We sell equipment to RV owners and small contractors, and they ask for quiet-running power that isn't tied to one fuel.
Please design a dual fuel (gasoline and propane) inverter generator for outdoor use.

1. Volume is 50,000 a year. Factory cost should stay under $400.
2. Continuous output at 120 V, 60 Hz: at least 2,800 W on gasoline and 2,500 W on propane, in air up to 40 °C.
3. Outlets: one NEMA TT-30R, one NEMA 5-20R duplex, a 21 mm 12 V socket and USB A. It must also accept our parallel kit, which has two shrouded 32 A leads.
4. It carries at least 5.5 L of usable gasoline. Propane comes from a bottle by our hose kit, which has its own regulator and ends in a 3/8 in flare nut.
5. The user changes fuel with one control, and the engine must never be fed from both.
6. It starts by hand or from our stock 12 V, 5.5 Ah battery, 90 x 70 x 100 mm.
7. Stowed, it fits an RV bay of 650 x 500 x 500 mm.
8. Dry mass is at most 45 kg. Two people lift it, one at each end; each lifting point must hold 350 N.
9. One person must be able to move it over firm ground with a full tank, lifting no more than 150 N.
10. It lives outdoors, in sun and rain. Rain and fuel spilt while filling must run off outside the case.
11. Owners check the oil and change the battery with nothing but a screwdriver.
12. It stops by itself when carbon monoxide builds up around it or the oil runs low.

## Design

**What the numbers ask for**

I aim for 3,200 W, above the 2,800 W asked. That is 3,200 / 120 = 26.7 A, which a TT-30R carries. The duplex may give only 20 A, so it gets its own breaker. With two sets in parallel, 2 x 26.7 = 53 A could pass through the TT-30R, so that outlet has a 30 A breaker of its own, after the point where the current of both sets meets.

With 6.4 L of gasoline (about 4.8 kg) a 40.5 kg set weighs 45.3 kg, or 444 N. Each lifting point sees 222 N at rest. I size both for 430 N, to cover a jerk as well as the 350 N asked, but the PP doesn't reach that yet. The tow handle is sized for 250 N.

**A cool end and a hot end**

The crankshaft lies along the case. From the recoil starter to the closed end of the alternator, the power unit is 333 mm long. Turned across the case it would still fit a 500 mm width, but the starter's air intake and the alternator's warm outlet would then face the two long sides, where the controls and the oil access belong.

So air enters at the left through a louvred hatch and through slots in the side covers, and leaves at the right. The inverter stands behind the hatch in the coolest air. The muffler and both air outlets are at the right, and the tank lies on top.

**A skin that keeps the mass under 45 kg**

The case has about 1.2 m² of skin besides its two flat panels. In 1 mm steel that weighs 9.4 kg; in 3 mm polypropylene it weighs 3.2 kg. Steel would bring the set to about 46.7 kg, so the base, ends, top and covers are moulded PP in UV-stabilised grades. At 50,000 a year the moulds are worth their cost.

Each large moulding has its own pull direction, and those with cross holes need slides. That asks for even walls, draft and louvres that open along the pull. The control and service panels stay 1.2 mm painted steel, because they are flat and can be earthed.

**Engine and alternator**

The cost limit decides against an engine of our own. I buy a 193 cc unit of 4.1 kW complete, with both starters, fuel pump, gas valve, carburettor solenoid, throttle stepper, low-oil shut-off and a speed limiter. It stands on four rubber mounts, 30 mm in diameter and 30 mm high.

The alternator's rotor is a steel cup with 14 magnets turning round a fixed stator. An inner rotor would have to hold its magnets against their own pull outward; here they press into the cup. At 3,600 rpm, seven pole pairs give 60 x 7 = 420 Hz. The stator is 62 sheets of 0.5 mm M400-50A, 141 mm across, with a 0.8 mm air gap. A turned pilot on the die-cast inner cover centres it.

**From 420 Hz to a 60 Hz sine**

A 120 V sine peaks at 170 V. I estimate 192 V in the DC link at full load and 253 V without load. At the limiter's 3,800 rpm the latter becomes 253 x 3,800 / 3,600 = 267 V, against transistors rated for 300 V.

The board is potted in a die-cast aluminium tray. Its 13 fins, each 22 x 198 mm, give 13 x 2 x 22 x 198 = 0.11 m² of fin sides. A collar on the hatch leads the incoming air into them.

**Heat beside fuel**

The exhaust header runs 51 mm below the tank. I enclose it in a stainless duct, through which the engine's blower drives its air before it sweeps the muffler and leaves by the grille. With an estimated 0.07 m³/s and 4.5 kW of waste heat, that air warms by about 56 K. The duct's free section of 5,800 mm² makes it 12 m/s.

A moulded tank would be lighter, but I don't want plastic above that header. The tank is two drawn pans of 1 mm steel, welded at their flange, with a 3 mm insulating mat below. The filler neck dips 8 mm into the tank, so air stays above a full load and 6.4 L is usable.

**One control for two fuels**

Two separate cocks could both be left open. Instead, one bought valve has a single plug with two crossed passages. A quarter turn changes from gasoline to propane, and half way both are shut. The gas valve on the engine opens only on the vacuum of a running engine, so a stop also shuts off the propane.

The carburettor still holds gasoline after the change, and the engine would draw it along with the propane. So a switch on the valve feeds a solenoid in the carburettor at the gasoline stop only; without current a spring shuts the jets. The switch opens within the first 15° of the turn. The propane's 4.5 mm passage in the 12 mm plug opens only after 90 - 2 x arcsin(4.5 / 12) = 46°.

**Moving and lifting it**

Four castors would need no lifting, but they would need brakes under a running engine. I use two 140 mm wheels at the left end and two rubber feet at the right.

A fixed tow handle would make the set over 800 mm long, too much for the bay. This one folds into channels in the right end and swings out 100°. Its grip is then 750 mm from the axle, measured along the ground. With the centre of mass taken 218 mm from the axle, lifting the feet takes 444 x 218 / 750 = 129 N.

A 250 N pull at 346 mm from the pivots puts about 720 N on each arm's heel, 60 mm below its pivot. Ribs behind the channel take it; whether they and the arms bear it when sun-warmed has to be worked out. The arms and the inner halves of the carrying grips are glass-filled nylon.

The 12 mm axle carries 157 N per wheel in towing. Its lever from the welded tab is 23 mm, which gives 21 MPa, against a yield point of 235 MPa.

**Rain and spilt fuel**

The filler stands in a well with a rubber collar round its neck. The collar's spout points toward the lip of the top shell. That lip laps a 5 mm dam on the left shell, and the sill beyond falls outward under the carrying grip.

**Bought parts and assembly**

Outlets, switches, valve, hoses, battery, carbon canister and fasteners are bought as standard units.

- The base gets its axle, wheels and feet.
- The engine, alternator, muffler and shield are built up aside, lowered in and bolted.
- The inverter, battery and small units follow, then the left end, the side covers and the tank.
- The control panel is built aside. Its hoses are pushed on while it hangs loose, and then it is screwed in.
- The top, the right end with its handle, and the service panel close the case. The collar, strainer and cap come last.

**Check against the brief**

1. Cost: not costed. A priced parts list must show it before release. The complete engine, moulded case and standard fittings serve it.
2. Output: to be tested. I expect 3,200 W on gasoline and about 3,000 W on propane. The air flow is an estimate.
3. Outlets and ports for the parallel kit: met. How two sets share a load is to be tested, and so is whether the TT-30R's thermal breaker holds 26.7 A in air of 40 °C.
4. Gasoline and propane inlet: met, with 6.4 L and a 3/8 in male flare.
5. One control, never both fuels: met. The valve opens only one line at a time, and the carburettor's jets are shut 15° into the turn, before the propane opens at 46°. Changing over under load is to be tested.
6. Starting: both starters are fitted and the stock battery has its place; cranking from it is to be tested, and so is a hand start with a flat battery, which must still work the carburettor's solenoid.
7. Bay: met, at 575 x 445 x 443 mm over the starter grip, hatch and fuel cap.
8. Mass: met, at 40.5 kg. Lifting strength: missed. I estimate 30 to 34 MPa at the edges of some openings in the PP at full load, which is close to what PP bears, and sun-warmed PP bears less. Before release those edges must be strengthened so that sun-warmed PP bears twice the load. Which of them need ribs or a thicker wall, and how much, has to be worked out and then tested; that adds some mass.
9. Effort: to be tested. The sum gives 129 N, but the centre of mass must be confirmed by weighing. The strength of the sun-warmed tow handle and its ribs has to be worked out too.
10. Run-off: to be tested, and so is how plastics, paint and seals last in sun and rain.
11. Service: met for the oil check, behind four screws of the service panel. Changing the battery is to be tested: four screws free the hatch, but the way out beside the inverter is only 93 mm wide for a 90 mm battery; if tolerances eat that, the opening must grow.
12. Shut-offs: fitted, to be tested.

The quiet running your customers ask for isn't shown: the noise must be measured, and you must say what level they accept.

These weak spots stay open:

- The parallel ports have no breaker of their own, only the board's trips at 30 A and 73 A peak and a 40 A fuse. Leads rated 32 A need a 30 A breaker there. The board's 30 A trip also limits motor starting to about 3,600 W, so I promise no surge rating.
- In the worst load drop I expect 290 V in the DC link, only 10 V below the transistors' rating. A surge clamp or transistors of a higher rating must widen that.
- The link stays above 60 V for about 55 minutes after a stop, so its terminals are potted or shrouded. It also needs a discharge resistor.
- The carburettor's solenoid takes an estimated 0.5 A. If the battery button stays on after a stop, with the selector at gasoline, it empties the battery in 5.5 / 0.5 = 11 hours. A second pole on the engine switch must cut its feed at off.
- About half of the alternator fan's air leaks back round the rotor. A ring in the outer cover must narrow the gap, unless a full-load run at 40 °C clears the winding.
- The tail pipe ends behind the grille's opening, so the nylon round it needs a hot run.

The model still lacks the strengthened PP edges and the changes named in this list.

design.py (build123d, millimetres) builds the pieces and their assembly, and ends with product, the parts list, where each made piece names the folder of its shop programs. Its other words: bodies: what moves as one, the first standing still; joins: how the copies of a body hold; joints: a tree, each at 0 in the pose drawn; holds_by: the pair that keeps a setting, or hand, or load; loose: taken away before the rest moves; stops: copies that meet at the end of a range; cables: drawn only; order: each copy with the way it comes from, and how far; show: about six seconds of the product at work; comes_out: pulls right out; yearly: how many are made in a year; spec: the ratings, loads, sizes and flows of such a product. Part 1 of 4:

FILE: design.py
"""Dual fuel inverter generator, 3200 W."""
import math
from functools import cache

from build123d import *


# Case. Outlines are (x, z); a third figure is a corner radius or, on the side covers, the distance from the middle plane.
WALL, MID_WALL = 3, 1.7
DRAFT = 1
HALF = 174.4  # half the width of base, top and end shells
CLIP = 0.6  # sheet of the cage nuts, and so the seam beside the covers
RIM = HALF + CLIP
MIDDLE = 227  # half height
PROFILE = [(-195, 15, 0), (-20, 15, 0), (175, 15, 0), (250, 46, 46), (279, 110, 81), (283, 170, 90), (268, 314, 101), (249, 384, 116), (190, 426, 168), (105, 432.5, 180), (-45, 423.5, 185),
           (-90, 424.5, 171), (-195, 436, 180), (-256, 401, 245), (-286, 215, 270), (-265, 60, 288)]  # (x, z, heading)
SEAM_LEFT = -188
SEAM_RIGHT = 160  # top and end leave their moulds different ways, so a seam crosses here
LUG, LUG_W, LUG_TIP = 3.2, 22, 9  # lugs for the cage nuts: thickness, width, hole to free edge

# Side covers. Guide rows of their domes: distance in from the profile, distance from the middle plane, lean of the wall there.
WING = [(0, RIM, 0), (0, 186, 35), (12, 189, 65), (45, 207, 75), (85, 210, 88), (128, 210, 90)]
BROW = [(-1, RIM, 0), (-1, 187, 35), (11, 190, 62), (44, 211, 68), (84, 221, 78), (127, 225, 85)]
SWEEP_FOOT = [(-74, 428, 173), (-25, 416, 188), (30, 406, 194), (100, 385, 201), (150, 363, 203), (173, 335, 205), (185, 300, 206), (196, 255, 206), (202, 180, 206),
              (198, 118, 204), (183, 87, 201), (150, 73, 200), (90, 69, 200), (0, 64, 199), (-115, 60, 197)]
SWEEP_CREST = [(-71, 430, 178), (-23, 419, 192), (31, 412, 198), (102, 399, 205), (164, 381, 210), (198, 353, 211), (218, 293, 214), (229, 193, 213), (224, 122, 212),
               (205, 80, 205), (168, 59, 204), (100, 56, 205), (45, 56, 205), (-30, 57, 205), (-117, 58, 204)]
SWEEP_CLOSE = [(-123, 0), (-320, 0), (-320, 470), (-90, 470)]
WINDOW = [(-188, 307), (-182, 342), (-165, 360), (-135, 366), (-65, 360), (15, 346), (95, 329), (152, 314), (175, 299), (187, 257), (193, 177), (189, 117), (175, 89),
          (145, 77), (88, 75), (-5, 87), (-85, 109), (-135, 140), (-170, 197), (-185, 257)]
WINDOW_CREST = [(-236, 312), (-227, 360), (-204, 384), (-160, 389), (-70, 376), (17, 355), (96, 333), (154, 317), (178, 301), (190, 257), (196, 177), (192, 116), (177, 86),
                (146, 74), (88, 71), (-6, 75), (-112, 90), (-182, 122), (-217, 192), (-233, 254)]
PANEL_Y, PANEL_T = 196, 1.2  # the panel stands upright
VENTS = [(9, (-179, 366), (-197, 349), (-206, 307)), (9, (-206, 300), (-204, 270), (-200, 240)), (9, (-199, 233), (-191, 202), (-180, 175)), (9, (-175, 166), (-158, 143), (-136, 125)),
         (7, (194, 304), (202, 276), (207, 242)), (7, (207.5, 236), (210, 206), (211, 177)), (7, (211, 171), (209, 140), (203, 109)), (7, (200, 102), (183, 77), (153, 66))]
PANEL_SCREWS = [(-168, 346), (-16, 338), (159, 301), (159, 94), (-3, 97), (-122, 144)]
SERVICE_SCREWS = [PANEL_SCREWS[i] for i in (0, 2, 3, 5)]
ARCH_CREASE = [(-105.5, 96), (-111, 80), (-116, 63)]
LEFT_SCREWS = [(-237, 389), (-264, 187)]
RIGHT_SCREWS = [(225, 361), (248.5, 112)]
BASE_BOLTS = [(-101, 37), (159, 37)]
TOP_SCREWS, TOP_SCREW_Y, TOP_SEAT = (-153, 137), 157, 422

# Top and ends
WELL = [(-215, -135, 20), (-66, -125, 150), (17, -104, 35), (17, 104, 35), (-66, 125, 150), (-215, 135, 20)]  # (x, y)
WELL_FLOOR, SILL, WELL_R, HAND_R = 404, 362, 5, 2.5
WELL_STEP = [(-230, SILL - 2), (-183, SILL), (-174, WELL_FLOOR, 12), (40, WELL_FLOOR), (40, 460), (-230, 460)]
SILL_LAP, DAM, GUTTER = 10, SILL - 4, (SILL - 11, SILL - 9)  # the top's lip laps a dam on the left shell, whose sill falls outward
BAR_X, BAR_Z, BAR_HALF, BAR_SCREWS = -204, 404, 135, (-108, 0, 108)  # left carrying grip
POCKET_X, POCKET_Z, POCKET_HALF = 142, 354, 112  # hand pocket of the right carrying grip
GRIP_X, GRIP_Z, GRIP_SCREWS = 196, 406, (-70, 0, 70)
CHEEK, CHEEK_Y = [(172, 440), (172, 421), (205, 402), (252, 345), (280, 345), (280, 440)], (117, 118.5)  # a rib at each end of the right carrying grip
FLANK_RIB, FLANK_RIB_Y = [(-228, 440), (-228, 378), (-282, 300), (-300, 300), (-300, 440)], (172.3, 180)  # ties the upper lug into the left shell
LOUVRE_Z, LOUVRE_PITCH, LOUVRES, LOUVRE_DEEP = 104, 13.6, 17, 8
LOUVRE_COLUMNS = [(-138, -86), (-83, -30), (-27, 20)]
OPEN_COLUMNS, OPEN_FROM, BLIND_DEEP = 2, 8, 5.5  # the upper rows of two columns let the alternator's air out; the other louvres are blind
GRILLE_Y, GRILLE_COLUMNS = (26, 140), [(30, 84), (87, 136)]
GRILLE_SCREWS = [(y, z) for y in (42, 124) for z in (97.5, 341.8)]
HATCH_HALF, HATCH_Z, HATCH_ROWS = 112, 136, 13
HATCH_COLUMNS = [(-105, -50), (-47, 8), (52, 105)]  # two for the inverter's fins, one for the air cleaner
HATCH_SCREWS = [(y, z) for y in (-121, 121) for z in (146, 302)]
END_WALL, END_SILL = 216, 90
END_BOLT_Y, LEFT_BOLT, RIGHT_BOLT = 95, (-258, 99), (END_WALL, 33.5)

# Tow handle
PIVOT, SWING = (200, 402), 100
HEEL, HEEL_W, STOP_RIBS = [(-14, -6), (14, -71, 6), (30, -71, 4), (30, -54), (17, -6)], 15, (337, 346)  # from the pivot, handle raised
TOW_GRIP, TOW_D, TOW_SCREWS = (238, 58), 33, (-100, 0, 100)
ARM_Y, ARM_W, CHANNEL_DEEP = 147, 23, 19
ARM = [(200, 422), (186, 416), (180, 402), (186, 388), (200, 382), (216, 383), (229, 380), (238, 364), (244, 346), (253.5, 302), (263, 235), (266, 165), (262.5, 113), (255, 88),
       (246, 78), (235, 75), (225, 69), (221, 58), (226, 46), (238, 41), (251, 47), (267, 70), (279, 110), (283, 165), (280, 236), (270, 305), (260, 352), (249, 384), (237, 401), (221, 413.5)]
BRACKET_Y, BRACKET_T, BRACKET_SCREW = 141.6, 2, (238, 130, 378)
CHANNEL_RIB, CHANNEL_RIB_Y = [(186, 380), (216, 369), (216, 335), (263, 180), (280, 180), (280, 380)], [(ARM_Y - 0.8 - WALL, 144.5), (171.9, 180)]  # the channel's walls run on inward

# Base and running gear
FLOOR, DECK, DECK_X, RIB_H = 20, 79, (-266, -170), 15
AXLE_X, AXLE_D, WHEEL_D, WHEEL_Y, WHEEL_W = -218, 12, 140, 170, 40
RIM_R, SPOKES, TREAD_BLOCKS, ARCH_R = 57, 6, 18, 76
TAB_T, TAB_BOLTS, TAB_BOLT_Y = 3, (-17, 17), 153
FOOT, FOOT_AT = (36, 40), (177, 141)
DECK_RIB_X, DECK_RIB_H = -248.5, 12  # ties the left shell's lug behind the battery to the wheel well
SIDE_BEAM, SIDE_BEAM_T = [(-145, FLOOR), (-145, 80), (-138, 80), (-112, 55), (175, 50), (198, FLOOR + WALL + RIB_H), (198, FLOOR)], 3.8  # each wheel well's wall runs on along the floor

# Engine, alternator and muffler
CRANK_Y, CRANK_Z, FLANGE_X, FLANGE_PCD, LEAN = -15, 152, 70, 92, 25
RAIL_Y, RAIL_X, RAIL_T, RAIL_W, RAIL_H, RAIL_Z = 81, (-122, 182), 3, 48, 15, 56
MOUNT_X, ENGINE_BOLT_X = (-100, 160), (-40, 36)
ENGINE_TOP, DRAIN, DRAIN_D = 270, (20, 31), 30
CASE_R, CASE_EARS, CASE_LOW, CASE_HIGH, SPIGOT_D = 88, (190, 3, 90), 20, 103, 32
STACK_Z, SHEET, SHEETS, STATOR_D, STATOR_PCD, TEETH, TOOTH_W = 22, 0.5, 62, 141, 68, 21, 10
STATOR_BORE, ROOT_R, END_PLATE_T, LINER_T = 44, 46, 1.5, 0.25
STACK_TOP = STACK_Z + SHEET * SHEETS
AIR_GAP, MAGNET_T, MAGNET_ARC, MAGNETS, CUP_T, CUP_DEEP, CUP_Z = 0.8, 4, 16, 14, 4, 52, 70
CUP_D = STATOR_D + 2 * (AIR_GAP + MAGNET_T + CUP_T)
SHAFT_D, KEY, HUB_D, HUB_FLANGE, HUB_Z, FAN_PCD = 20, 6, 36, 70, (35, CUP_Z + 6), 56
FLANGE_T, GASKET_T, KEYWAY = 3, 1, 12.8
PORT_X, PORT_AT, PORT_BOLTS, PIPE_D, PIPE_WALL = 62, (102, 226), (-22, 22), 25, 1.5
MUFFLER_AT, MUFFLER, MUFFLER_DEEP, MUFFLER_T = (214.5, 79, 217), (84, 186, 24), 26, 1
TAIL_AT, EXHAUST_PORT, TAIL_X = (102, 213.5), 50, (235, 263)

# Cooling
# Both fans draw from the case, which breathes through the hatch, over the inverter's fins, and through the covers' vents.
# The engine's blower drives its air through the cylinder shroud, along the header in the duct, round the muffler in its shield and out of the grille.
# The alternator's fan blows through a sleeve and the open louvres.
DUCT_X, DUCT_Y, DUCT_Z, DUCT_R, LID_LAP, DUCT_SCREW_X, DUCT_SCREW_Y = 78, (78, 130), (143, 268), 1.5, 18, (100, 160), 121
SHIELD, SHIELD_DEEP, SHIELD_GAP, SHIELD_STUDS = (114, 218, 16), 65, 12, [(104, 135), (58, 292), (100, 292)]
GUARD, GUARD_TAB, GUARD_HIGH, STAY_T, STAY_Y, STAY_ENDS = (88, 164, 16), (30, 172), 7, 2, (70, 112), (148, 141)
AIR_OUTLET, AIR_OUTLET_AT, SLEEVE_GRIP, SLEEVE_X, SLEEVE_MOUTH = (82, 67, 8), (-21, 18.5), 12, 254, (6, 136)

# Fuel
TANK_X, TANK_Z, TANK, TANK_FLANGE, TANK_DEEP, TANK_T = -16, 378, (280, 244, 40), (308, 292, 50), (19, 88), 1
TANK_SCREWS, TANK_SCREW_Y, FUEL_OUTLET, VAPOUR_OUTLET = (-90, 70), 138, (-128, -79), (60, -70)
NECK_X, NECK_D, NECK_BORE, NECK_PITCH, NECK_THREAD, NECK_TOP = -55, 60, 46, 3, 420, 438
CAP_D, CAP_Z, CAP_TOP, FLUTES, COLLAR_D = 89, 412, 443.2, 6, 116
BARB_D, BEAD_D, BARB_BORE, GAS_BORE, HOSE_D, HOSE_BEND, VENT_HOLE = 6.3, 7.2, 3.5, 4.5, 10, 40, 20
NIPPLE, SOFT_T = ((7, -1.5), (12, 2), 18), 3  # spigot, collar and length; gasket and insulation

# Inverter, battery and small units
SINK_X, SINK_Y, SINK_SIZE, SINK_UP, SINK_T, SINK_WALL, SINK_RIM, POT_DEEP = -240, -68.5, (175, 214, 6), 16, 5, 3.2, 22, 17
FIN_H, FIN_PITCH, FINS, FIN_Z = 22, 9.5, range(-4, 9), (116, 314)
SINK_BOLT_Y, SINK_BOLT_Z, SINK_STAY = (-128, -10), 93, (SINK_Y + 2 * FIN_PITCH, 328)
BOARD, BOARD_Z, BOARD_GAP, BOARD_T, BOARD_HOLES = (166, 174), 195, 10, 1.6, (152, 160)
BOARD_DC, BOARD_AC = [(4.76, 68), (-4.76, 68)], [(-72, -9), (-72, -18.52)]  # plus and minus; live and neutral
BOARD_PLUG, BOARD_STEPPER, BOARD_CONTROL = [(77, 16 - 2.5 * k) for k in range(10)], (77, 37), [(-66, 70), (-63.5, 70)]
TRANSISTORS, TRANSISTOR_Z, BRIDGE_Z = [k * FIN_PITCH for k in (-3, -1, 1, 3)], 42, 104
PHASE_WELL, PLUG_WELLS = (28, 9, 1, (0, BRIDGE_Z + 9.5)), [(17, 21, 1, (-74, -13.8)), (7, 29, 1, (76.5, 4.8)), (7, 16, 1, (76.5, 32)), (9, 7, 1, (-64.8, 69.5))]  # in the potting
BATTERY, BATTERY_AT, STRAP_W = (70, 90, 100), (-209, 87), 18
UNITS = {"canister": (84, -132, 76), "charger": (-62, -135, 42), "monitor": (22.5, 135, 42), "fuse": (-85, 135, 15)}  # x, y, middle to screw
UNIT_Z = FLOOR + WALL + RIB_H + 1

# Control panel: (x, z) of each fitting
SELECTOR, CHOKE, GAS_INLET, ROPE_GUIDE = (-151, 311), (-96, 311), (-75, 275), (-128, 219)
ENGINE_SWITCH, SMALL_SWITCHES, BUTTON = (-18, 294), [(-18, 264.5), (127, 294)], (-18, 243)
BIG_RIM, SMALL_RIM, USB_RIM = (28, 33), (24, 17), (15, 8)
LAMPS, JACKS = [(6, 289), (6, 277), (6, 265), (110, 273), (140, 273)], [(-63, 311), (155, 270)]
RV_OUTLET, DUPLEX, METER, USB, SOCKET, EARTH = (70, 270), (116, 176), (34, 175), (125, 274), (158, 216), (153, 153)
BREAKERS, PORTS = [(123, 255), (157, 244), (161, 170)], [(108, 238), (133, 238)]
RV_FACE, RV_PCD, RV_FRAME = 54, 62, 73  # NEMA TT-30R
DUPLEX_FACE, DUPLEX_PITCH, DUPLEX_SCREWS, DUPLEX_FRAME = (34, 28.5), 38.9, 83.3, (54, 90)  # NEMA 5-20R duplex
METER_SCREWS, GUIDE_SCREWS, PULL_TILT, PULL, SELECTOR_TURN = 60, 58, 40, 600, 90
FRAME_H, LID_H, HINGE_OUT, LID_SWINGS = 7, 14, 4, (162, 150)
BOX = [(30, 226, 6), (88, 200, 6), (88, 122, 6), (177, 122, 6), (177, 255, 20), (168, 284, 6), (146, 288, 4), (142, 309, 5), (30, 312, 6)]
BOX_DEEP, BOX_EARS, BOX_HOLES = 64, [(22, 262), (125, 114)], [(109, 213), (109, 260)]
SERVICE_EARTH, INLET_FLATS = (60, 110), 14


def inset(points, d):
    """A closed outline moved in by d; corner radii follow."""
    flat = [Vector(p[0], p[1]) for p in points]
    way = math.copysign(1, sum(a.cross(b).Z for a, b in zip(flat, flat[1:] + flat[:1])))
    out = []
    for p, a, b, c in zip(points, flat[-1:] + flat, flat, flat[1:] + flat[:1]):
        u, v = (b - a).normalized(), (c - b).normalized()
        q = b + Vector(0, 0, way).cross(u + v) * (d / (1 + u.dot(v)))
        out.append((q.X, q.Y, *(max(r - d * math.copysign(1, u.cross(v).Z * way), 0.5) for r in p[2:])))
    return out


def lengths(points):
    return [sum(math.dist(a[:2], b[:2]) for a, b in zip(points[:k], points[1:])) for k in range(len(points))]


def curve(points, z=0):
    """Guide points of a closed smooth line through the points."""
    spots = [Vector(p[0], p[1], z) for p in points]
    after = spots[1:] + spots[:1]
    ways = [((b - a).normalized() * (c - b).length + (c - b).normalized() * (b - a).length).normalized() for a, b, c in zip(spots[-1:] + spots, spots, after)]
    return [[a, a + u * (b - a).length / 3, b - v * (b - a).length / 3, b] for a, u, b, v in zip(spots, ways, after, ways[1:] + ways[:1])]


def profile(w, y=0, d=0):
    """Guide points of the profile's stretches, w inside the skin, shrunk by d and lifted to y."""
    ways = [Vector(1, 0).rotate(Axis.Z, heading) for x, z, heading in PROFILE]
    spots = [Vector(x - way.Y * w, z + way.X * w) for (x, z, heading), way in zip(PROFILE, ways)]
    shrunk = lambda p: Vector(p.X * (1 - d / 283), MIDDLE + (p.Y - MIDDLE) * (1 - d / 209), y)
    pairs = zip(spots, ways, spots[1:] + spots[:1], ways[1:] + ways[:1])
    return [[shrunk(p) for p in (a, a + u * (b - a).length * 0.345, b - v * (b - a).length * 0.345, b)] for a, u, b, v in pairs]


def smooth(row):
    return Face(Wire([Edge.make_bezier(*stretch) for stretch in row]))


def skinned(*rows):
    """A solid guided by rows from profile() or curve()."""
    return Solid(Shell([smooth(rows[0]), smooth(rows[-1]), *(Face.make_bezier_surface(list(net)) for net in zip(*rows))]))


def ruled(*rows):
    """A solid that runs straight from row to row."""
    return Solid(Shell([smooth(rows[0]), smooth(rows[-1]), *(Face.make_bezier_surface(list(net)) for pair in zip(rows, rows[1:]) for net in zip(*pair))]))


def rounded(spots, radii):
    """Lines from the first spot to the last, with an arc at each spot between."""
    edges, at = [], spots[0]
    for a, b, c, r in zip(spots, spots[1:], spots[2:], radii):
        u, v = (b - a).normalized(), (c - b).normalized()
        cut = r * math.tan(math.radians(u.get_angle(v) / 2))
        edges += [Edge.make_line(at, b - u * cut), Edge.make_tangent_arc(b - u * cut, u, b + v * cut)] if r else [Edge.make_line(at, b)]
        at = b + v * cut
    return edges + [Edge.make_line(at, spots[-1])]


def shape(points):
    """A face with straight sides; a point's third figure rounds that corner."""
    spots = [Vector(p[0], p[1]) for p in points]
    edges = rounded([spots[-1], *spots, spots[0]], [sum(p[2:]) for p in points])
    return Face(Wire([Edge.make_line(edges[-1] @ 0, edges[0] @ 1), *edges[1:-1]]))


def rect(w, h, r=0, at=(0, 0)):
    return [(at[0] + i * w / 2, at[1] + j * h / 2, *([r] if r else [])) for i, j in ((-1, -1), (1, -1), (1, 1), (-1, 1))]


def disc(d, x=0, y=0):
    return Pos(x, y) * Face(Wire.make_circle(d / 2))


def ring(d, count, start=0):
    return [(d / 2 * math.cos(a), d / 2 * math.sin(a)) for a in (math.radians(start + 360 * k / count) for k in range(count))]


def pad(outline, z0, z1, draft=0):
    """An outline or face raised from z0 to z1, narrowing by the draft."""
    face = Pos(0, 0, z0) * (shape(outline) if isinstance(outline, list) else outline)
    face = face if face.normal_at().Z * (z1 - z0) > 0 else -face
    return Solid.extrude_taper(face, (0, 0, z1 - z0), draft) if draft else Solid.extrude(face, (0, 0, z1 - z0))


def across(outline, y0, y1):
    """An (x, z) outline carried from y0 to y1."""
    return Plane.XZ * pad(outline, -y0, -y1)


def block(x0, x1, y0, y1, z0, z1):
    return Solid.make_box(abs(x1 - x0), abs(y1 - y0), abs(z1 - z0), Plane((min(x0, x1), min(y0, y1), min(z0, z1))))


def turned(points):
    """An (r, z) outline turned about z."""
    return Solid.revolve(Plane.XZ * shape(points), 360, Axis.Z)


def post(d, z0, z1, draft=0):
    """A round of diameter d at z0 that narrows toward z1 by the draft."""
    return turned([(0, z0), (d / 2, z0), (d / 2 - abs(z1 - z0) * math.tan(math.radians(draft)), z1), (0, z1)])


def drilled(d, z):
    """A blind hole from 0 to z, with the drill's point."""
    return turned([(0, 0), (d / 2, 0), (d / 2, z), (0, z + math.copysign(0.3 * d, z))])


def hexagon(af, z0, z1):
    return pad(ring(af / math.cos(math.pi / 6), 6), z0, z1)


def place(at, z=(0, 0, 1), x=None):
    """A place whose z axis points along z."""
    return Location(Plane(at, x_dir=x or ((0, 1, 0) if z[0] else (1, 0, 0)), z_dir=z))


def up(z):
    return Pos(0, 0, z)


SUB, KEEP = Mode.SUBTRACT, Mode.INTERSECT
SIDES = (-1, 1)
FRONT = Location(Plane.XZ)

# Places of the cage nuts: z along the screw, x toward the lug's root
LEFT_LUGS = [place((x, s * HALF, z), (0, s, 0), (-1, 0, 0)) for s in SIDES for x, z in LEFT_SCREWS]
RIGHT_LUGS = [place((x, s * HALF, z), (0, s, 0)) for s in SIDES for x, z in RIGHT_SCREWS]
SIDE_LUGS = [place((x, s * HALF, z), (0, s, 0), (0, 0, -1)) for s in SIDES for x, z in BASE_BOLTS]
END_LUGS = [place((x, s * END_BOLT_Y, z), (way, 0, 0), (0, 0, -1)) for way, (x, z) in zip(SIDES, (LEFT_BOLT, RIGHT_BOLT)) for s in SIDES]
TOP_LUGS = [place((x, s * TOP_SCREW_Y, TOP_SEAT - WALL - CLIP), x=(0, s, 0)) for s in SIDES for x in TOP_SCREWS]
TANK_LUGS = [place((x, s * TANK_SCREW_Y, TANK_Z - TANK_T - CLIP), x=(0, s, 0)) for s in SIDES for x in TANK_SCREWS]
SINK_LUGS = [place((SINK_X + CLIP, y, SINK_BOLT_Z), (-1, 0, 0), (0, 0, -1)) for y in SINK_BOLT_Y]


@cache
def band(w=0):
    """The case's profile, w inside its skin, right across."""
    return FRONT * skinned(profile(w, -240), profile(w, 240))


@cache
def skin_x(z, side):
    """Where the left or right end's skin lies at a height."""
    return max((v.X for stretch in profile(0) for v in Edge.make_bezier(*stretch).find_intersection_points(Axis((0, z, 0), (1, 0, 0)))), key=lambda x: side * x)


def recess(d, w, deep=60):
    """A screw's recess above its seat at z = 0, grown by w."""
    return post(d + 2 * w + 2 * (deep + w) * math.tan(math.radians(DRAFT)), deep, -w, DRAFT)

def lug(length, hole):
    """A gusseted lug for a cage nut; the screw's side lies on z = 0."""
    def section(x):
        grow, high = (x - 7) * 0.0095, (x + LUG_TIP) * 0.28 + 1
        y0, y1, z0 = LUG_W / 2 - 2.2 - grow, LUG_W / 2 + grow, -LUG - grow
        return Wire.make_polygon([(x, y, z) for y, z in ((-y1, grow), (y1, grow), (y1, z0 - high), (y0, z0 - high), (y0, z0), (-y0, z0), (-y0, z0 - high), (-y1, z0 - high))])
    return Solid.make_loft([section(-LUG_TIP), section(length)], True) - post(hole, -LUG - 1, 1)


def louvres(side, columns, z0, rows, high=12.4):
    """Openings between slats whose tops slope outward, cut from outside."""
    cuts = []
    for k in range(rows):
        z = z0 + k * LOUVRE_PITCH
        x = skin_x(z + LOUVRE_PITCH / 2, side)
        for y0, y1 in columns:
            ends = [Wire.make_polygon([(x + side * out, y, h) for y, h in ((y0 + g, z + low), (y1 - g, z + low), (y1 - g, z + high - g), (y0 + g, z + high - g))])
                    for out, g, low in ((6, 0, 0.4), (0, 0.1, 0.6), (-LOUVRE_DEEP - 3, 0.3, 3))]
            cuts.append(Solid.make_loft(ends, True))
    return cuts

# Side covers: drawn in (x, z), rising outward


def dome(rows, w):
    return skinned(*(profile(w * math.cos(math.radians(lean)), y - w * math.sin(math.radians(lean)), d) for d, y, lean in rows))


def sweep_cut(w):
    """The scoop that leaves the raised brow round the right of the window."""
    def section(line, d, level=None):
        plan = inset([p[:2] for p in line] + SWEEP_CLOSE, d - w * 0.7)
        spots = [Vector(*q, level or p[2] - w * 0.8) for q, p in zip(plan, line)]
        back = [spots[-1], *(Vector(*q, level or line[0][2]) for q in plan[len(line):]), spots[0]]
        return [Edge.make_spline(spots, parameters=lengths(SWEEP_FOOT)), *(Edge.make_line(a, b) for a, b in zip(back, back[1:]))]
    rows = [section(SWEEP_FOOT, 1, 160), section(SWEEP_FOOT, 0), section(SWEEP_CREST, 0), section(SWEEP_CREST, -1, 240)]
    sides = [Face.make_surface_from_curves(a, b) for low, high in zip(rows, rows[1:]) for a, b in zip(low, high)]
    return Solid(Shell(sides + [Face(Wire(rows[0])), Face(Wire(rows[-1]))]))


def arch(r, z0, z1, draft=0):
    """The room round a wheel, open below."""
    top = WHEEL_D / 2
    edges = [Edge.make_three_point_arc((AXLE_X + r * math.cos(0.2), top + r * math.sin(0.2)), (AXLE_X, top + r), (AXLE_X - r, top))]
    corners = [edges[0] @ 1, Vector(AXLE_X - r, -10), Vector(AXLE_X + r * math.cos(0.2) + (top + 10 + r * math.sin(0.2)) * math.tan(0.2), -10), edges[0] @ 0]
    return pad(Face(Wire(edges + [Edge.make_line(a, b) for a, b in zip(corners, corners[1:])])), z0, z1, draft)


@cache
def cover_form(w):
    """The solid side cover, w inside its skin."""
    seat = PANEL_Y - PANEL_T
    with BuildPart() as form:
        add(dome(WING, w))
        add(ruled(*(curve(inset(line, d), y) for line, d, y in ((WINDOW, 0.3 - w, seat - w), (WINDOW, -w, PANEL_Y + 2.5 - w), (WINDOW_CREST, -w * 0.8, 211.5 - w * 0.8)))), mode=SUB)
        add(dome(BROW, w) - sweep_cut(w))
        add(arch(ARCH_R + 1 + w, 230, 170, DRAFT), mode=SUB)
        for spots, d in ((LEFT_SCREWS + RIGHT_SCREWS, 13), (BASE_BOLTS, 19)):
            with Locations(*[(x, z, RIM + WALL) for x, z in spots]):
                add(recess(d, w * 0.8 + (w >= WALL)), mode=SUB)
    return form.part


def window_opening():
    """The hole inside the panel's ledge, with an ear at each screw."""
    with BuildSketch() as opening:
        add(shape(inset(WINDOW, 5.5)))
        with Locations(*PANEL_SCREWS):
            Circle(10, mode=SUB)
    return opening.sketch.face()


@cache
def cover_shell():
    seat = PANEL_Y - PANEL_T
    with BuildPart() as cover:
        add(cover_form(0))
        add(cover_form(WALL), mode=SUB)
        add(pad(window_opening(), seat - 5, seat + 1), mode=SUB)
        with BuildSketch(Plane.XY.offset(190)):
            for wide, *line in VENTS:
                with BuildLine():
                    ThreePointArc(*line)
                trace(line_width=wide)
        extrude(amount=30, mode=SUB)
        add(pad(ARCH_CREASE + [(x + 1.5, z) for x, z in ARCH_CREASE[::-1]], RIM + 10, 230) - up(-0.7) * cover_form(0), mode=SUB)
        add([Pos(*at) * post(d, RIM - 1, RIM + WALL + 1) for spots, d in ((LEFT_SCREWS + RIGHT_SCREWS, 5.6), (BASE_BOLTS, 6.8)) for at in spots], mode=SUB)
        room = cover_form(MID_WALL) + block(-300, 300, 0, 440, 100, RIM)
        add([FRONT.inverse() * at * lug(length, 6.8) & room for spots, length in ((TOP_LUGS, 40), (TANK_LUGS, 76)) for at in spots[:2]])
    return cover.part


def make_front_cover(screws=PANEL_SCREWS, boss_d=9.4, hole=3.8):
    with BuildPart() as cover:
        add(cover_shell())
        add([Pos(*at) * post(boss_d, PANEL_Y - PANEL_T - 1, PANEL_Y - 15, DRAFT) for at in screws])
        add([Pos(*at) * post(hole, PANEL_Y - 15, PANEL_Y) for at in screws], mode=SUB)
    return cover.part


def make_rear_cover():
    """Its bosses take M5 inserts: the service panel comes off at each oil check."""
    return make_front_cover(SERVICE_SCREWS, 12, 6).mirror(Plane.XY)


# Top


def pocket(w):
    """The hand pocket under the right carrying grip."""
    plan = pad(rect(200, 2 * (POCKET_HALF + w), 18 + w, (POCKET_X - w + 100, 0)), 445, 340, DRAFT)
    return plan & across([(POCKET_X - w - 3, 450), (POCKET_X - w + 4, POCKET_Z - w, 45 + w), (360, POCKET_Z - w - 3), (360, 450)], -130, 130)


def on_skin(edges):
    return [e for e in edges if not any(band(1).is_inside(e @ t) for t in (0, 0.5, 1))]


@cache
def top_form(w, skin=None):
    with BuildPart() as form:
        add(band(w if skin is None else skin))
        for hollow, r in ((pad(inset(WELL, -w), 445, 350, 1.5) & across(inset(WELL_STEP, -w), -150, 150), WELL_R), (pocket(w), HAND_R)):
            add(hollow, mode=SUB)
            if not w and not skin:
                fillet(on_skin(form.edges(Select.NEW)), r)
        with Locations(*[at * up(WALL + CLIP) for at in TOP_LUGS]):
            add(recess(13, w), mode=SUB)
    return form.part


def make_top_shell():
    with BuildPart() as top:
        add(top_form(0) & block(SEAM_LEFT, SEAM_RIGHT, -HALF, HALF, 345, 450))
        add(top_form(0, WALL + 0.3) & block(SEAM_RIGHT, 270, -120, 120, 345, 450))
        add(top_form(0) & block(SEAM_LEFT - SILL_LAP, SEAM_LEFT, -HALF, HALF, 345, SILL + 8))
        add(top_form(WALL), mode=SUB)
        add(Pos(SEAM_LEFT - SILL_LAP + 1, 0) * pad(rect(2, 2 * BAR_HALF - 10), SILL - 2, DAM - 1.5))  # drip edge
        with Locations(*TOP_LUGS):
            add(post(5.6, 0, 5), mode=SUB)
        with Locations((NECK_X, 0)):
            add(post(NECK_D + 14, WELL_FLOOR - 5, WELL_FLOOR + 1), mode=SUB)
    return top.part


# Left end, its hatch and carrying grip

LEFT_BOSSES = [place((BAR_X - 10, y, BAR_Z + 14), (1, 0, 0)) for y in BAR_SCREWS]
RIGHT_BOSSES = [place((GRIP_X + 7, y, GRIP_Z + 6), (-1, 0, 0)) for y in GRIP_SCREWS]
HATCH_SEATS = [place((round(skin_x(z, -1) - 3, 1), y, z), (-1, 0, 0)) for y, z in HATCH_SCREWS]
GRILLE_SEATS = [place((round(skin_x(z, 1) - 14), y, z), (-1, 0, 0)) for y, z in GRILLE_SCREWS]
STAY_SEAT = place((round(skin_x(SINK_STAY[1], -1) + 5), *SINK_STAY), (-1, 0, 0))  # a screw steadies the top of the inverter


def boss(at, length=30):
    """A boss for a 4.2 tapping screw, from its end to the skin."""
    return at * post(8.6, -length, 0, 0.5) & band(MID_WALL)


def pilot(at):
    return at * post(3.5, 0, -38, 0.55) & band(2.4)


def end_ribs(outline, ys, deep=MID_WALL):
    """An (x, z) outline as a drafted rib on each side of an end shell, up to a depth under its skin."""
    plate = across(outline, -HALF, HALF) & band(deep)
    return [plate & Rot(0, 0, 180 * (outline[0][0] < 0)) * lane(s * ys[0], s * ys[1]) for s in SIDES]


@cache
def left_form(w):
    with BuildPart() as form:
        add(band(w))
        with Locations(*[at * up(WALL + CLIP) for at in END_LUGS[:2]]):
            add(recess(19, w), mode=SUB)
        add(STAY_SEAT * recess(11, w), mode=SUB)
    return form.part


def hand_hole(grows, w=0, end=SEAM_LEFT - 0.3):
    """The way under the left carrying grip, grown at its outer and inner end, and by w."""
    halves = [(x, BAR_HALF + g + w, z - w) for x, g, z in zip((-275, end), grows, GUTTER)]
    return Solid.make_loft([Plane.YZ.offset(x) * shape([(-y, 450), (-y, z, 6 + w), (y, z, 6 + w), (y, 450)]).outer_wire() for x, y, z in halves], True)


def gutter(w=0):
    """The hand hole below the grip. It widens and falls outward from the dam, so that rain and spilt petrol leave the case."""
    return hand_hole((1, 0.2), w, SEAM_LEFT - 0.3 - WALL + w) & block(-300, 0, -200, 200, 0, BAR_Z)


def grip_room():
    return hand_hole((-0.6, 0.2)) & block(-300, 0, -200, 200, BAR_Z, 450)


def make_left_shell():
    with BuildPart() as shell:
        add(left_form(0) & block(-300, SEAM_LEFT - 0.3, -HALF, HALF, DECK + WALL + 0.5, 450))
        add(left_form(WALL), mode=SUB)
        add([block(-300, 0, s * (WHEEL_Y - 4), s * RIM, 0, 122) for s in SIDES], mode=SUB)  # room for the wheels
        add(hand_hole((0.8, 0), 2.8) & band(MID_WALL))  # sill and cheeks
        add([gutter(), block(SEAM_LEFT - 5, SEAM_LEFT, -BAR_HALF - 0.2, BAR_HALF + 0.2, DAM, BAR_Z), grip_room() - (block(-300, BAR_X, -200, 200, BAR_Z, 450) - band(WALL))], mode=SUB)
        add(Plane.YZ * pad(rect(2 * HATCH_HALF, HATCH_ROWS * LOUVRE_PITCH, 8, (0, HATCH_Z + HATCH_ROWS * LOUVRE_PITCH / 2)), -300, -250), mode=SUB)
        add([(at * lug(40, 5.8)) & band(MID_WALL) & block(-300, 0, -HALF, HALF, 0, 450) for at in LEFT_LUGS] + end_ribs(FLANK_RIB, FLANK_RIB_Y))
        add([boss(at, 48) for at in LEFT_BOSSES] + [boss(at * up(-18) * Rot(180, 0, 0), 18) for at in HATCH_SEATS])
        add([pilot(at) for at in LEFT_BOSSES] + [at * post(3.5, 1, -19, 0.55) for at in HATCH_SEATS] + [at * post(6.8, 0, 5) for at in END_LUGS[:2]], mode=SUB)
        add([STAY_SEAT * post(5.4, -4, 1), *(at * post(5.8, -LUG - 1, 1) for at in LEFT_LUGS)], mode=SUB)
    return shell.part


def make_hatch():
    high = HATCH_ROWS * LOUVRE_PITCH
    def plan(grow):
        return Plane.YZ * pad(rect(2 * (HATCH_HALF + grow), high + 2 * min(grow, 6), 8, (0, HATCH_Z + high / 2)), -260, -300, DRAFT)
    y0, y1, tip = 1 - HATCH_HALF, HATCH_COLUMNS[1][1] + 5.5, SINK_X - SINK_T - FIN_H - 1.5
    collar = rect(y1 - y0, high - 3, 8, ((y0 + y1) / 2, HATCH_Z + high / 2))  # leads the air into the inverter's fins
    with BuildPart() as hatch:
        add((band(-4.5) - band(-0.03)) & plan(19))
        add(louvres(-1, HATCH_COLUMNS, HATCH_Z + 7, HATCH_ROWS - 1, 10.5), mode=SUB)
        add(Plane.YZ * (pad(collar, -290, tip, DRAFT) - pad(inset(collar, 1.9), tip, -290, DRAFT)) & band(-1))
        with Locations(*HATCH_SEATS):
            add([recess(11, 0, 8), post(4.7, -6, 1)], mode=SUB)
    return hatch.part


def grip_form(section, half, bosses, w):
    """The inner half of a carrying grip, solid, w inside its skin."""
    with BuildPart() as form:
        add(across(inset(section, w), -half - w, half + w))
        with Locations(*[at * up(WALL) for at in bosses]):
            add(recess(9.5, w, 20), mode=SUB)
    return form.part


LEFT_GRIP = ([(-260, BAR_Z + 0.5), (BAR_X + 4, BAR_Z + 2, 12), (BAR_X + 3, 445), (-260, 445)], BAR_HALF - 1, LEFT_BOSSES)
RIGHT_GRIP = ([(245, GRIP_Z - 8), (GRIP_X - 2, GRIP_Z - 6.5, 9), (GRIP_X - 1, 440), (245, 440)], POCKET_HALF - 2, RIGHT_BOSSES)


def carrying_grip(section, half, bosses):
    with BuildPart() as grip:
        add(grip_form(section, half, bosses, 0) & band(WALL + 0.3))
        add(grip_form(section, half, bosses, WALL), mode=SUB)
        with Locations(*bosses):
            add(post(4.7, -1, 4), mode=SUB)
    return grip.part


def make_left_grip():
    return carrying_grip(*LEFT_GRIP)


def make_right_grip():
    return carrying_grip(*RIGHT_GRIP)


# Right end with its louvres, the channels for the handle and the muffler grille

BRACKET_SEATS = [place((BRACKET_SCREW[0] + WALL, s * BRACKET_SCREW[1], BRACKET_SCREW[2]), (1, 0, 0)) for s in SIDES]
GRILLE_HIGH, OPEN_Z = LOUVRES * LOUVRE_PITCH, LOUVRE_Z + OPEN_FROM * LOUVRE_PITCH


def lane(y0, y1, z0=0, z1=450):
    """A strip that widens toward the right end."""
    draft = math.copysign(1.2, y1 - y0)
    return pad([(170, y0), (300, y0 - draft), (300, y1 + draft), (170, y1)], z0, z1)


def heel_slots():
    return [lane(s * (ARM_Y - 0.8), s * (ARM_Y + HEEL_W + 1), PIVOT[1] - 30, PIVOT[1] + 15) for s in SIDES]


def handle_stops(s):
    """Ribs behind the channel, which the heel meets, and the pad that the folded arm rests on."""
    ribs = [Plane.YZ * pad(rect(HALF - ARM_Y + 2, 2.9, 0, (s * (HALF + ARM_Y - 3) / 2, z)), 245, PIVOT[0] + HEEL[2][0] + 0.02, 0.6) & band(CHANNEL_DEEP + 1.5) for z in STOP_RIBS]
    rest = min(x for x, z in ARM if z == TOW_GRIP[1]) - 0.05
    return [*ribs, Plane.YZ * pad(rect(ARM_W - 3, 2.9, 0, (s * (ARM_Y + ARM_W / 2 - 1.5), TOW_GRIP[1])), END_WALL + WALL, rest, DRAFT)]


@cache
def right_form(w):
    hub = [(PIVOT[0] - 22 - w, 450), (PIVOT[0] - 22 - w, PIVOT[1] - 21.5 - w, 14 + w), (300, PIVOT[1] - 24 - w), (300, 450)]
    foot = [(END_WALL + CLIP + WALL - w, 0), (END_WALL + CLIP + WALL - w, END_SILL - 1 + w, 6 + w), (300, END_SILL + 0.5 + w), (300, 0)]
    outer = ARM_Y + ARM_W + 0.5 + 3 * w
    with BuildPart() as form:
        add(band(w))
        if not w:
            add(list(hand_openings()), mode=SUB)
            fillet(on_skin(form.edges(Select.NEW)), HAND_R)
        room = block(END_WALL + CLIP + WALL - w, 300, -200, 200, 0, PIVOT[1] - 10) - band(CHANNEL_DEEP + w) + across(hub, -200, 200)
        add([room & lane(s * (ARM_Y - 0.8 - w), s * outer) for s in SIDES], mode=SUB)
        add(across(foot, -200, 200) & lane(-outer, outer), mode=SUB)
        with Locations(*BRACKET_SEATS):
            add(recess(17.5, w), mode=SUB)
    return form.part


def louvre_field(y0, y1, deep):
    return (band(1) - band(deep)) & (Plane.YZ * pad(rect(y1 - y0, GRILLE_HIGH + 4, 0, ((y0 + y1) / 2, LOUVRE_Z + GRILLE_HIGH / 2)), 290, 240, DRAFT))


def grille_window(play):
    return Plane.YZ * pad(rect(GRILLE_Y[1] - GRILLE_Y[0] - 2 * play, GRILLE_HIGH + 3 - 2 * play, 6, (sum(GRILLE_Y) / 2, LOUVRE_Z + GRILLE_HIGH / 2)), 250, 290, DRAFT)


def hand_openings():
    """The two ways into the hand pocket, from above and from the end."""
    top = pad(rect(80, 2 * POCKET_HALF, 18, (GRIP_X - 40, 0)), 445, 400, DRAFT)
    end = Plane.YZ * pad(rect(2 * POCKET_HALF - 2, GRIP_Z + 1 - POCKET_Z, 14, (0, (GRIP_Z + 1 + POCKET_Z) / 2)), 270, 215, DRAFT)
    return top, end


def pivot_holes(s):
    """The pivot screw bears in both walls of the channel: by its shoulder and by its head."""
    axis = place((PIVOT[0], 0, PIVOT[1]), (0, 1, 0))
    return [axis * post(10.3, s * (BRACKET_Y - 1), s * (HALF + 1)), axis * post(16.3, s * (ARM_Y + ARM_W), s * (HALF + 1))]


def make_right_shell():
    with BuildPart() as shell:
        add(right_form(0) & block(SEAM_RIGHT + 0.3, 300, -HALF, HALF, 0, 450) - block(0, END_WALL + CLIP, -200, 200, 0, 100))
        add(right_form(WALL), mode=SUB)
        add(louvre_field(LOUVRE_COLUMNS[0][0] - 2.5, LOUVRE_COLUMNS[-1][1] + 2.5, LOUVRE_DEEP))
        add([cut - band(BLIND_DEEP) for cut in louvres(1, LOUVRE_COLUMNS[:OPEN_COLUMNS], LOUVRE_Z, OPEN_FROM) + louvres(1, LOUVRE_COLUMNS[OPEN_COLUMNS:], LOUVRE_Z, LOUVRES)], mode=SUB)
        add([*louvres(1, LOUVRE_COLUMNS[:OPEN_COLUMNS], OPEN_Z, LOUVRES - OPEN_FROM), grille_window(0), *heel_slots()], mode=SUB)
        add(handle_stops(-1) + handle_stops(1))
        add(end_ribs(CHEEK, CHEEK_Y) + [rib for ys in CHANNEL_RIB_Y for rib in end_ribs(CHANNEL_RIB, ys, CHANNEL_DEEP + 1.5)])
        add([(at * lug(20, 5.8)) & band(CHANNEL_DEEP + 1) & block(0, 300, -HALF, HALF, 0, 450) for at in RIGHT_LUGS])
        add([boss(at) for at in RIGHT_BOSSES + GRILLE_SEATS])
        add([pilot(at) for at in RIGHT_BOSSES + GRILLE_SEATS] + [at * post(5.8, -LUG - 1, 1) for at in RIGHT_LUGS], mode=SUB)
        add([at * post(6.8, 0, 5) for at in END_LUGS[2:]] + [at * post(6.8, -4, 1) for at in BRACKET_SEATS] + pivot_holes(-1) + pivot_holes(1), mode=SUB)
    return shell.part

def make_muffler_grille():
    port = place((0, *TAIL_AT), (1, 0, 0))
    with BuildPart() as grille:
        add(band(0) - band(LOUVRE_DEEP) & grille_window(0.4))
        add([cut - port * post(EXHAUST_PORT + 4, 295, 260, -DRAFT) for cut in louvres(1, GRILLE_COLUMNS, LOUVRE_Z, LOUVRES)], mode=SUB)
        add(port * post(EXHAUST_PORT, 290, 260, DRAFT), mode=SUB)
        for at in GRILLE_SEATS:  # ears
            way = math.copysign(1, MIDDLE - at.position.Z)
            add(at * pad(rect(12, 11.9, 2, (0, -way * 1.75)), 0, 2.5))
            add((at * pad(rect(12, 2.2, 0, (0, -way * 6.6)), 0, -12, 0.6)) & band(2))
            add(at * post(4.7, -1, 4), mode=SUB)
    return grille.part


# Base, wheels and feet

MOUNTS = [(x, s * RAIL_Y) for s in SIDES for x in MOUNT_X]
FEET = [(FOOT_AT[0], s * FOOT_AT[1]) for s in SIDES]
AXLE_BOLTS = [(AXLE_X + x, s * TAB_BOLT_Y) for s in SIDES for x in TAB_BOLTS]

UNIT_SCREWS = [(x + s * half, y) for x, y, half in UNITS.values() for s in SIDES]
CELL = 19  # the ribs box each engine mount in
BOLT_ROOM = 14  # the covers' bolts pass through the side beams
CROSS_RIBS = [(MOUNT_X[0] - CELL, HALF), (MOUNT_X[0] + CELL, HALF), (-10, HALF), (55, HALF), (MOUNT_X[1] - CELL, HALF), (MOUNT_X[1] + CELL, 128), (MOUNT_X[1] + 2 * CELL, HALF)]
STRAP_SLOTS = [(BATTERY_AT[0], BATTERY_AT[1] + s * (BATTERY[1] / 2 + 1.2)) for s in SIDES]


def under_base(w):
    """The room under the floor and the deck over the axle, grown by w."""
    return across([(-320, -30), (-320, DECK + w), (DECK_X[1] + w * 0.6, DECK + w), (DECK_X[1] + 28 + w * 0.6, FLOOR + w), (260, FLOOR + w), (260, -30)], -220, 220)


def wheel_well(s, w=0):
    return FRONT * arch(ARCH_R + w, -s * (WHEEL_Y - 4 - w), -s * 220)


def rib(x0, x1, y0, y1, z, high):
    return pad(rect(x1 - x0, abs(y1 - y0), 0, ((x0 + x1) / 2, (y0 + y1) / 2)), z - 0.5, z + high, DRAFT)


def make_base():
    top = FLOOR + WALL
    with BuildPart() as base:
        add(under_base(WALL))
        for s in SIDES:
            add(wheel_well(s, WALL + 1) & pad(rect(300, 60, 0, (AXLE_X, s * (WHEEL_Y + 22))), FLOOR, 160, 0.6))
            add(across(SIDE_BEAM, -HALF, HALF) & pad(rect(400, SIDE_BEAM_T, 0, (0, s * (WHEEL_Y - 8 + SIDE_BEAM_T / 2))), FLOOR, 100, 0.6))
            add(rib(-130, END_WALL + 2, s * (HALF - WALL), s * (HALF + 2), top, 8))
        add(rib(END_WALL - WALL, END_WALL + 2, -HALF, HALF, top, 5))
        add([rib(x - 1.2, x + 1.2, -half, half, top, RIB_H) for x, half in CROSS_RIBS])
        add([rib(-149, CROSS_RIBS[-1][0], y - 1.2, y + 1.2, top, RIB_H) for y in (0, *(s * RAIL_Y + t * CELL for s in SIDES for t in SIDES))])
        add(rib(DECK_X[1] - 3.6, DECK_X[1] - 1.4, BATTERY_AT[1] - 40, BATTERY_AT[1] + 40, DECK + WALL, 14))
        add(rib(DECK_RIB_X, DECK_RIB_X + WALL, END_BOLT_Y - LUG_W, WHEEL_Y - 6, DECK + WALL, DECK_RIB_H))
        add([at * lug(at.position.Z - z, 6.8) for spots, z in ((SIDE_LUGS + END_LUGS[2:], top - 1), (END_LUGS[:2] + SINK_LUGS, DECK + 2)) for at in spots])
        with Locations(*UNIT_SCREWS):
            add(post(10, top - 1, UNIT_Z, DRAFT))
            add(post(3.8, top - 0.5, UNIT_Z), mode=SUB)
        add(block(DECK_X[0], END_WALL, -HALF, HALF, 0, 200), mode=KEEP)
        add([under_base(0), wheel_well(-1), wheel_well(1), *(at * post(6.8, -BOLT_ROOM, 1) for at in SIDE_LUGS)], mode=SUB)
        for spots, d in ((MOUNTS, 8.8), (FEET + AXLE_BOLTS, 6.8), ([DRAIN], DRAIN_D)):
            with Locations(*spots):
                add(post(d, 0, DECK + WALL + 1), mode=SUB)
        with Locations(*STRAP_SLOTS):
            add(pad(rect(STRAP_W + 2, 3.4, 1), DECK - 1, DECK + WALL + 1), mode=SUB)
    return base.part


def make_drain_cover():
    r = DRAIN_D / 2
    with BuildPart() as cover:
        add(turned([(0, 1.5), (r + 2.5, 1.2), (r + 2.5, 0), (r - 0.05, 0), (r - 0.05, -WALL), (r + 0.5, -WALL - 0.8), (r - 0.5, -10), (r - 1.35, -10), (r - 1.35, 0), (0, 0)]))
        with PolarLocations(r, 6):
            add(block(-4, 4, -1.3, 1.3, -10, -0.8), mode=SUB)
    return cover.part


AXLE_END, GROOVE_D, GROOVE_W, HUB_L = WHEEL_Y + 32, 11.5, 1.1, 27  # groove for a DIN 471 12 x 1 ring
GROOVE_Y = WHEEL_Y + HUB_L + 1.3


def make_axle():
    r = AXLE_D / 2
    half = [(r, GROOVE_Y), (GROOVE_D / 2, GROOVE_Y), (GROOVE_D / 2, GROOVE_Y + GROOVE_W), (r, GROOVE_Y + GROOVE_W), (r, AXLE_END - 0.8), (r - 0.8, AXLE_END), (0, AXLE_END)]
    with BuildPart() as axle:
        add(turned([(x, -z) for x, z in half[::-1]] + half))
    return axle.part


def make_axle_tab():
    with BuildPart() as tab:
        add(pad(rect(54, 2 * (WHEEL_Y - 2.8 - TAB_BOLT_Y), 4), 0, TAB_T))
        with Locations(*[(x, 0) for x in TAB_BOLTS]):
            add(post(6.6, 0, TAB_T), mode=SUB)
    return tab.part


CAP_LEDGE = 31.5


def cap_windows():
    """Cored from behind; their ends are the ledges for the cap's barbs."""
    return [pad(rect(2, 6, 0, (s * 10.5, 0)), 20, CAP_LEDGE, 0.6) for s in SIDES]


@cache
def make_wheel():
    bore, web, face = AXLE_D / 2 + 0.11, 24, WHEEL_W - 1
    with BuildPart() as wheel:
        add(turned([(63.4, 0), (63, 35), (RIM_R, 35), (RIM_R - 0.1, face), (50, face), (48, web + 3), (40, web + 3), (39, web), (13.8, web), (13.2, face + 0.5), (10.5, face + 0.5), (10.37, HUB_L),
                    (bore + 0.13, HUB_L), (bore, HUB_L / 2), (bore + 0.13, 0), (9.3, 0), (9.6, web - 3), (41.2, web - 3), (42.2, web), (50.6, web), (52.6, face - 3), (54, face - 3), (54.2, 32), (60, 32), (60.4, 0)]))
        with PolarLocations(0, SPOKES):
            add(pad(rect(39.5, 17, 0, (30.75, 0)), web - 1, 35, 3))
            add(pad(rect(31, 3.4, 1, (27.5, 0)), 34, 38, 3))
            add([pad(rect(33, 2, 0, (33, y)), 34, 37, 3) for y in (-6.8, 6.8)])
            add(pad(rect(38, 11.4, 0, (29, 0)), web - 4, 32, 3) - post(26.4, 33, web - 5, DRAFT), mode=SUB)
        add(cap_windows(), mode=SUB)
    return wheel.part


def make_tyre():
    r, mid = WHEEL_D / 2, WHEEL_W / 2
    with BuildPart() as tyre:
        add(turned([(63.4, 0), (r - 0.7, 0, 4), (r, mid), (r - 0.7, WHEEL_W, 4), (RIM_R - 0.1, WHEEL_W), (RIM_R - 0.1, WHEEL_W - 1), (RIM_R, 35), (63, 35)]))
        for z0, z1, start in ((WHEEL_W, mid + 7, 0), (0, mid - 7, 180 / TREAD_BLOCKS)):
            with PolarLocations(0, TREAD_BLOCKS, start):
                add(pad([(r - 3.6, -1.5), (r + 3, -8), (r + 3, 8), (r - 3.6, 1.5)], z0, z1, 3), mode=SUB)
    return tyre.part


CAP_BARB = CAP_LEDGE - 0.2 - (WHEEL_W - 0.5)


def make_wheel_cap():
    with BuildPart() as cap:
        add(turned([(0, 2.5), (9, 2.5), (12, 1.2), (12, 0), (10.25, 0), (10.2, -2.5), (9.2, -2.5), (9.1, 0.5), (0, 0.5)]))
        add(block(-11, 11, -4, 4, -3, 0), mode=SUB)
        add(turned([(9.1, 0), (10.2, 0), (10.2, CAP_BARB), (10.9, CAP_BARB), (10.9, CAP_BARB - 0.3), (10, CAP_BARB - 1.7), (9.25, CAP_BARB - 1.7)]) & block(-12, 12, -2.5, 2.5, -12, 0))
    return cap.part


def make_foot():
    with BuildPart() as foot:
        add(pad(rect(FOOT[0] + 3, FOOT[1] + 3, 5), 0, -FLOOR, 4))
        add([post(19, -FLOOR, -5, 4), post(6.6, -6, 0)], mode=SUB)
    return foot.part


# Tow handle: the arms are drawn in (x, z), rising outward

SHOULDER, SHIM = 25, 1  # ISO 7379 shoulder screw 10 x 25; it seats on a hard shim
HEAD_SEAT = BRACKET_Y + SHIM + SHOULDER - 0.4


def arm_form(w):
    return ruled(curve(inset(ARM, w), ARM_Y), curve(inset(ARM, w + 0.4), ARM_Y + ARM_W - w))


@cache
def make_front_arm():
    web = ARM_Y + ARM_W - 2
    pivot, grip = Pos(*PIVOT), Pos(*TOW_GRIP)
    heel = lambda w: pivot * Rot(0, 0, -SWING) * pad(inset(HEEL, w), ARM_Y, ARM_Y + HEEL_W - w, DRAFT)
    ribs = [pad(rect(30, 2.4, 0, (skin_x(z, 1) - 8, z)), web, ARM_Y + 2, DRAFT) for z in range(120, 361, 48)]
    bosses = [pivot * post(17.4, web, ARM_Y, DRAFT), pivot * post(23.6, web, HEAD_SEAT - 3.3, DRAFT), grip * post(13.4, web, ARM_Y, DRAFT), grip * post(18, web, web - 8.3, DRAFT)]
    with BuildPart() as arm:
        add(heel(0))
        add(heel(3.3), mode=SUB)
        add(arm_form(0))
        add(arm_form(3.3).cut(*ribs, *bosses), mode=SUB)
        add([pivot * (post(10.7, ARM_Y, web, 0.55) + post(17, web + 3, HEAD_SEAT, DRAFT)), grip * (post(6.9, ARM_Y, web, 0.55) + post(11.6, web + 3, web - 5, DRAFT))], mode=SUB)
    return arm.part


def make_rear_arm():
    return make_front_arm().mirror(Plane.XY)


def tow_half():
    """Half of the tow grip, along x, above z = 0, with a pocket for a nut at each end."""
    lay = Rot(0, 90, 0)
    def form(w, end):
        return lay * post(TOW_D - 2 * w, -150, 150) & pad(rect(2 * (ARM_Y - end), 40), 0, 20, 0.6)
    with BuildPart() as half:
        add(form(0, 0))
        add([form(WALL, 3.45), lay * post(6.6, -ARM_Y, ARM_Y)], mode=SUB)
        add([lay * (post(TOW_D + 2, x - 0.6, x + 0.6) - post(TOW_D - 1.2, x - 1, x + 1)) for x in (-128, -62, 62, 128)], mode=SUB)
        add([pad(rect(9, 2.3, 0, (s * (ARM_Y - 7.5), t * 6.2)), TOW_D / 2 - 3.5, 0, 0.6) for s in SIDES for t in SIDES])
        for s in SIDES:  # floor and back of the nut's pocket
            add(pad(rect(9, 2.3, 0, (s * (ARM_Y - 7.5), 0)), TOW_D / 2 - 2, 5.9, 0.6))
            add(pad(rect(2.3, 14.4, 0, (s * (ARM_Y - 11.8), 0)), TOW_D / 2 - 2.4, 0, 0.6) - lay * post(6.6, -ARM_Y, ARM_Y))
    return half.part


def make_outer_grip():
    with BuildPart() as grip:
        add(tow_half())
        with Locations(*[(x, 0) for x in TOW_SCREWS]):
            add(post(8.6, TOW_D / 2 - 2, 0, DRAFT))
            add(post(3.5, 0, 13, 0.55), mode=SUB)
        with Locations(*[Rot(21 * row, 0, 0) * Pos(10.4 * (k + row % 2 / 2), 0, TOW_D / 2 + 2.3) * Rot(0, 90, 0) for row in range(-2, 3) for k in range(-5, 6 - row % 2)]):
            Sphere(3.2, mode=SUB)
    return grip.part


def make_inner_grip():
    with BuildPart() as grip:
        add(tow_half())
        with Locations(*[(x, 0) for x in TOW_SCREWS]):
            add(post(14.4, TOW_D / 2 - 2.4, 0, DRAFT))
            add([post(9.2, TOW_D / 2, WALL, DRAFT), post(4.7, 0, 4)], mode=SUB)
    return grip.part


BRACKET_Z, BRACKET_FLANGE, BRACKET_R = (366, 414), 22, 1.5
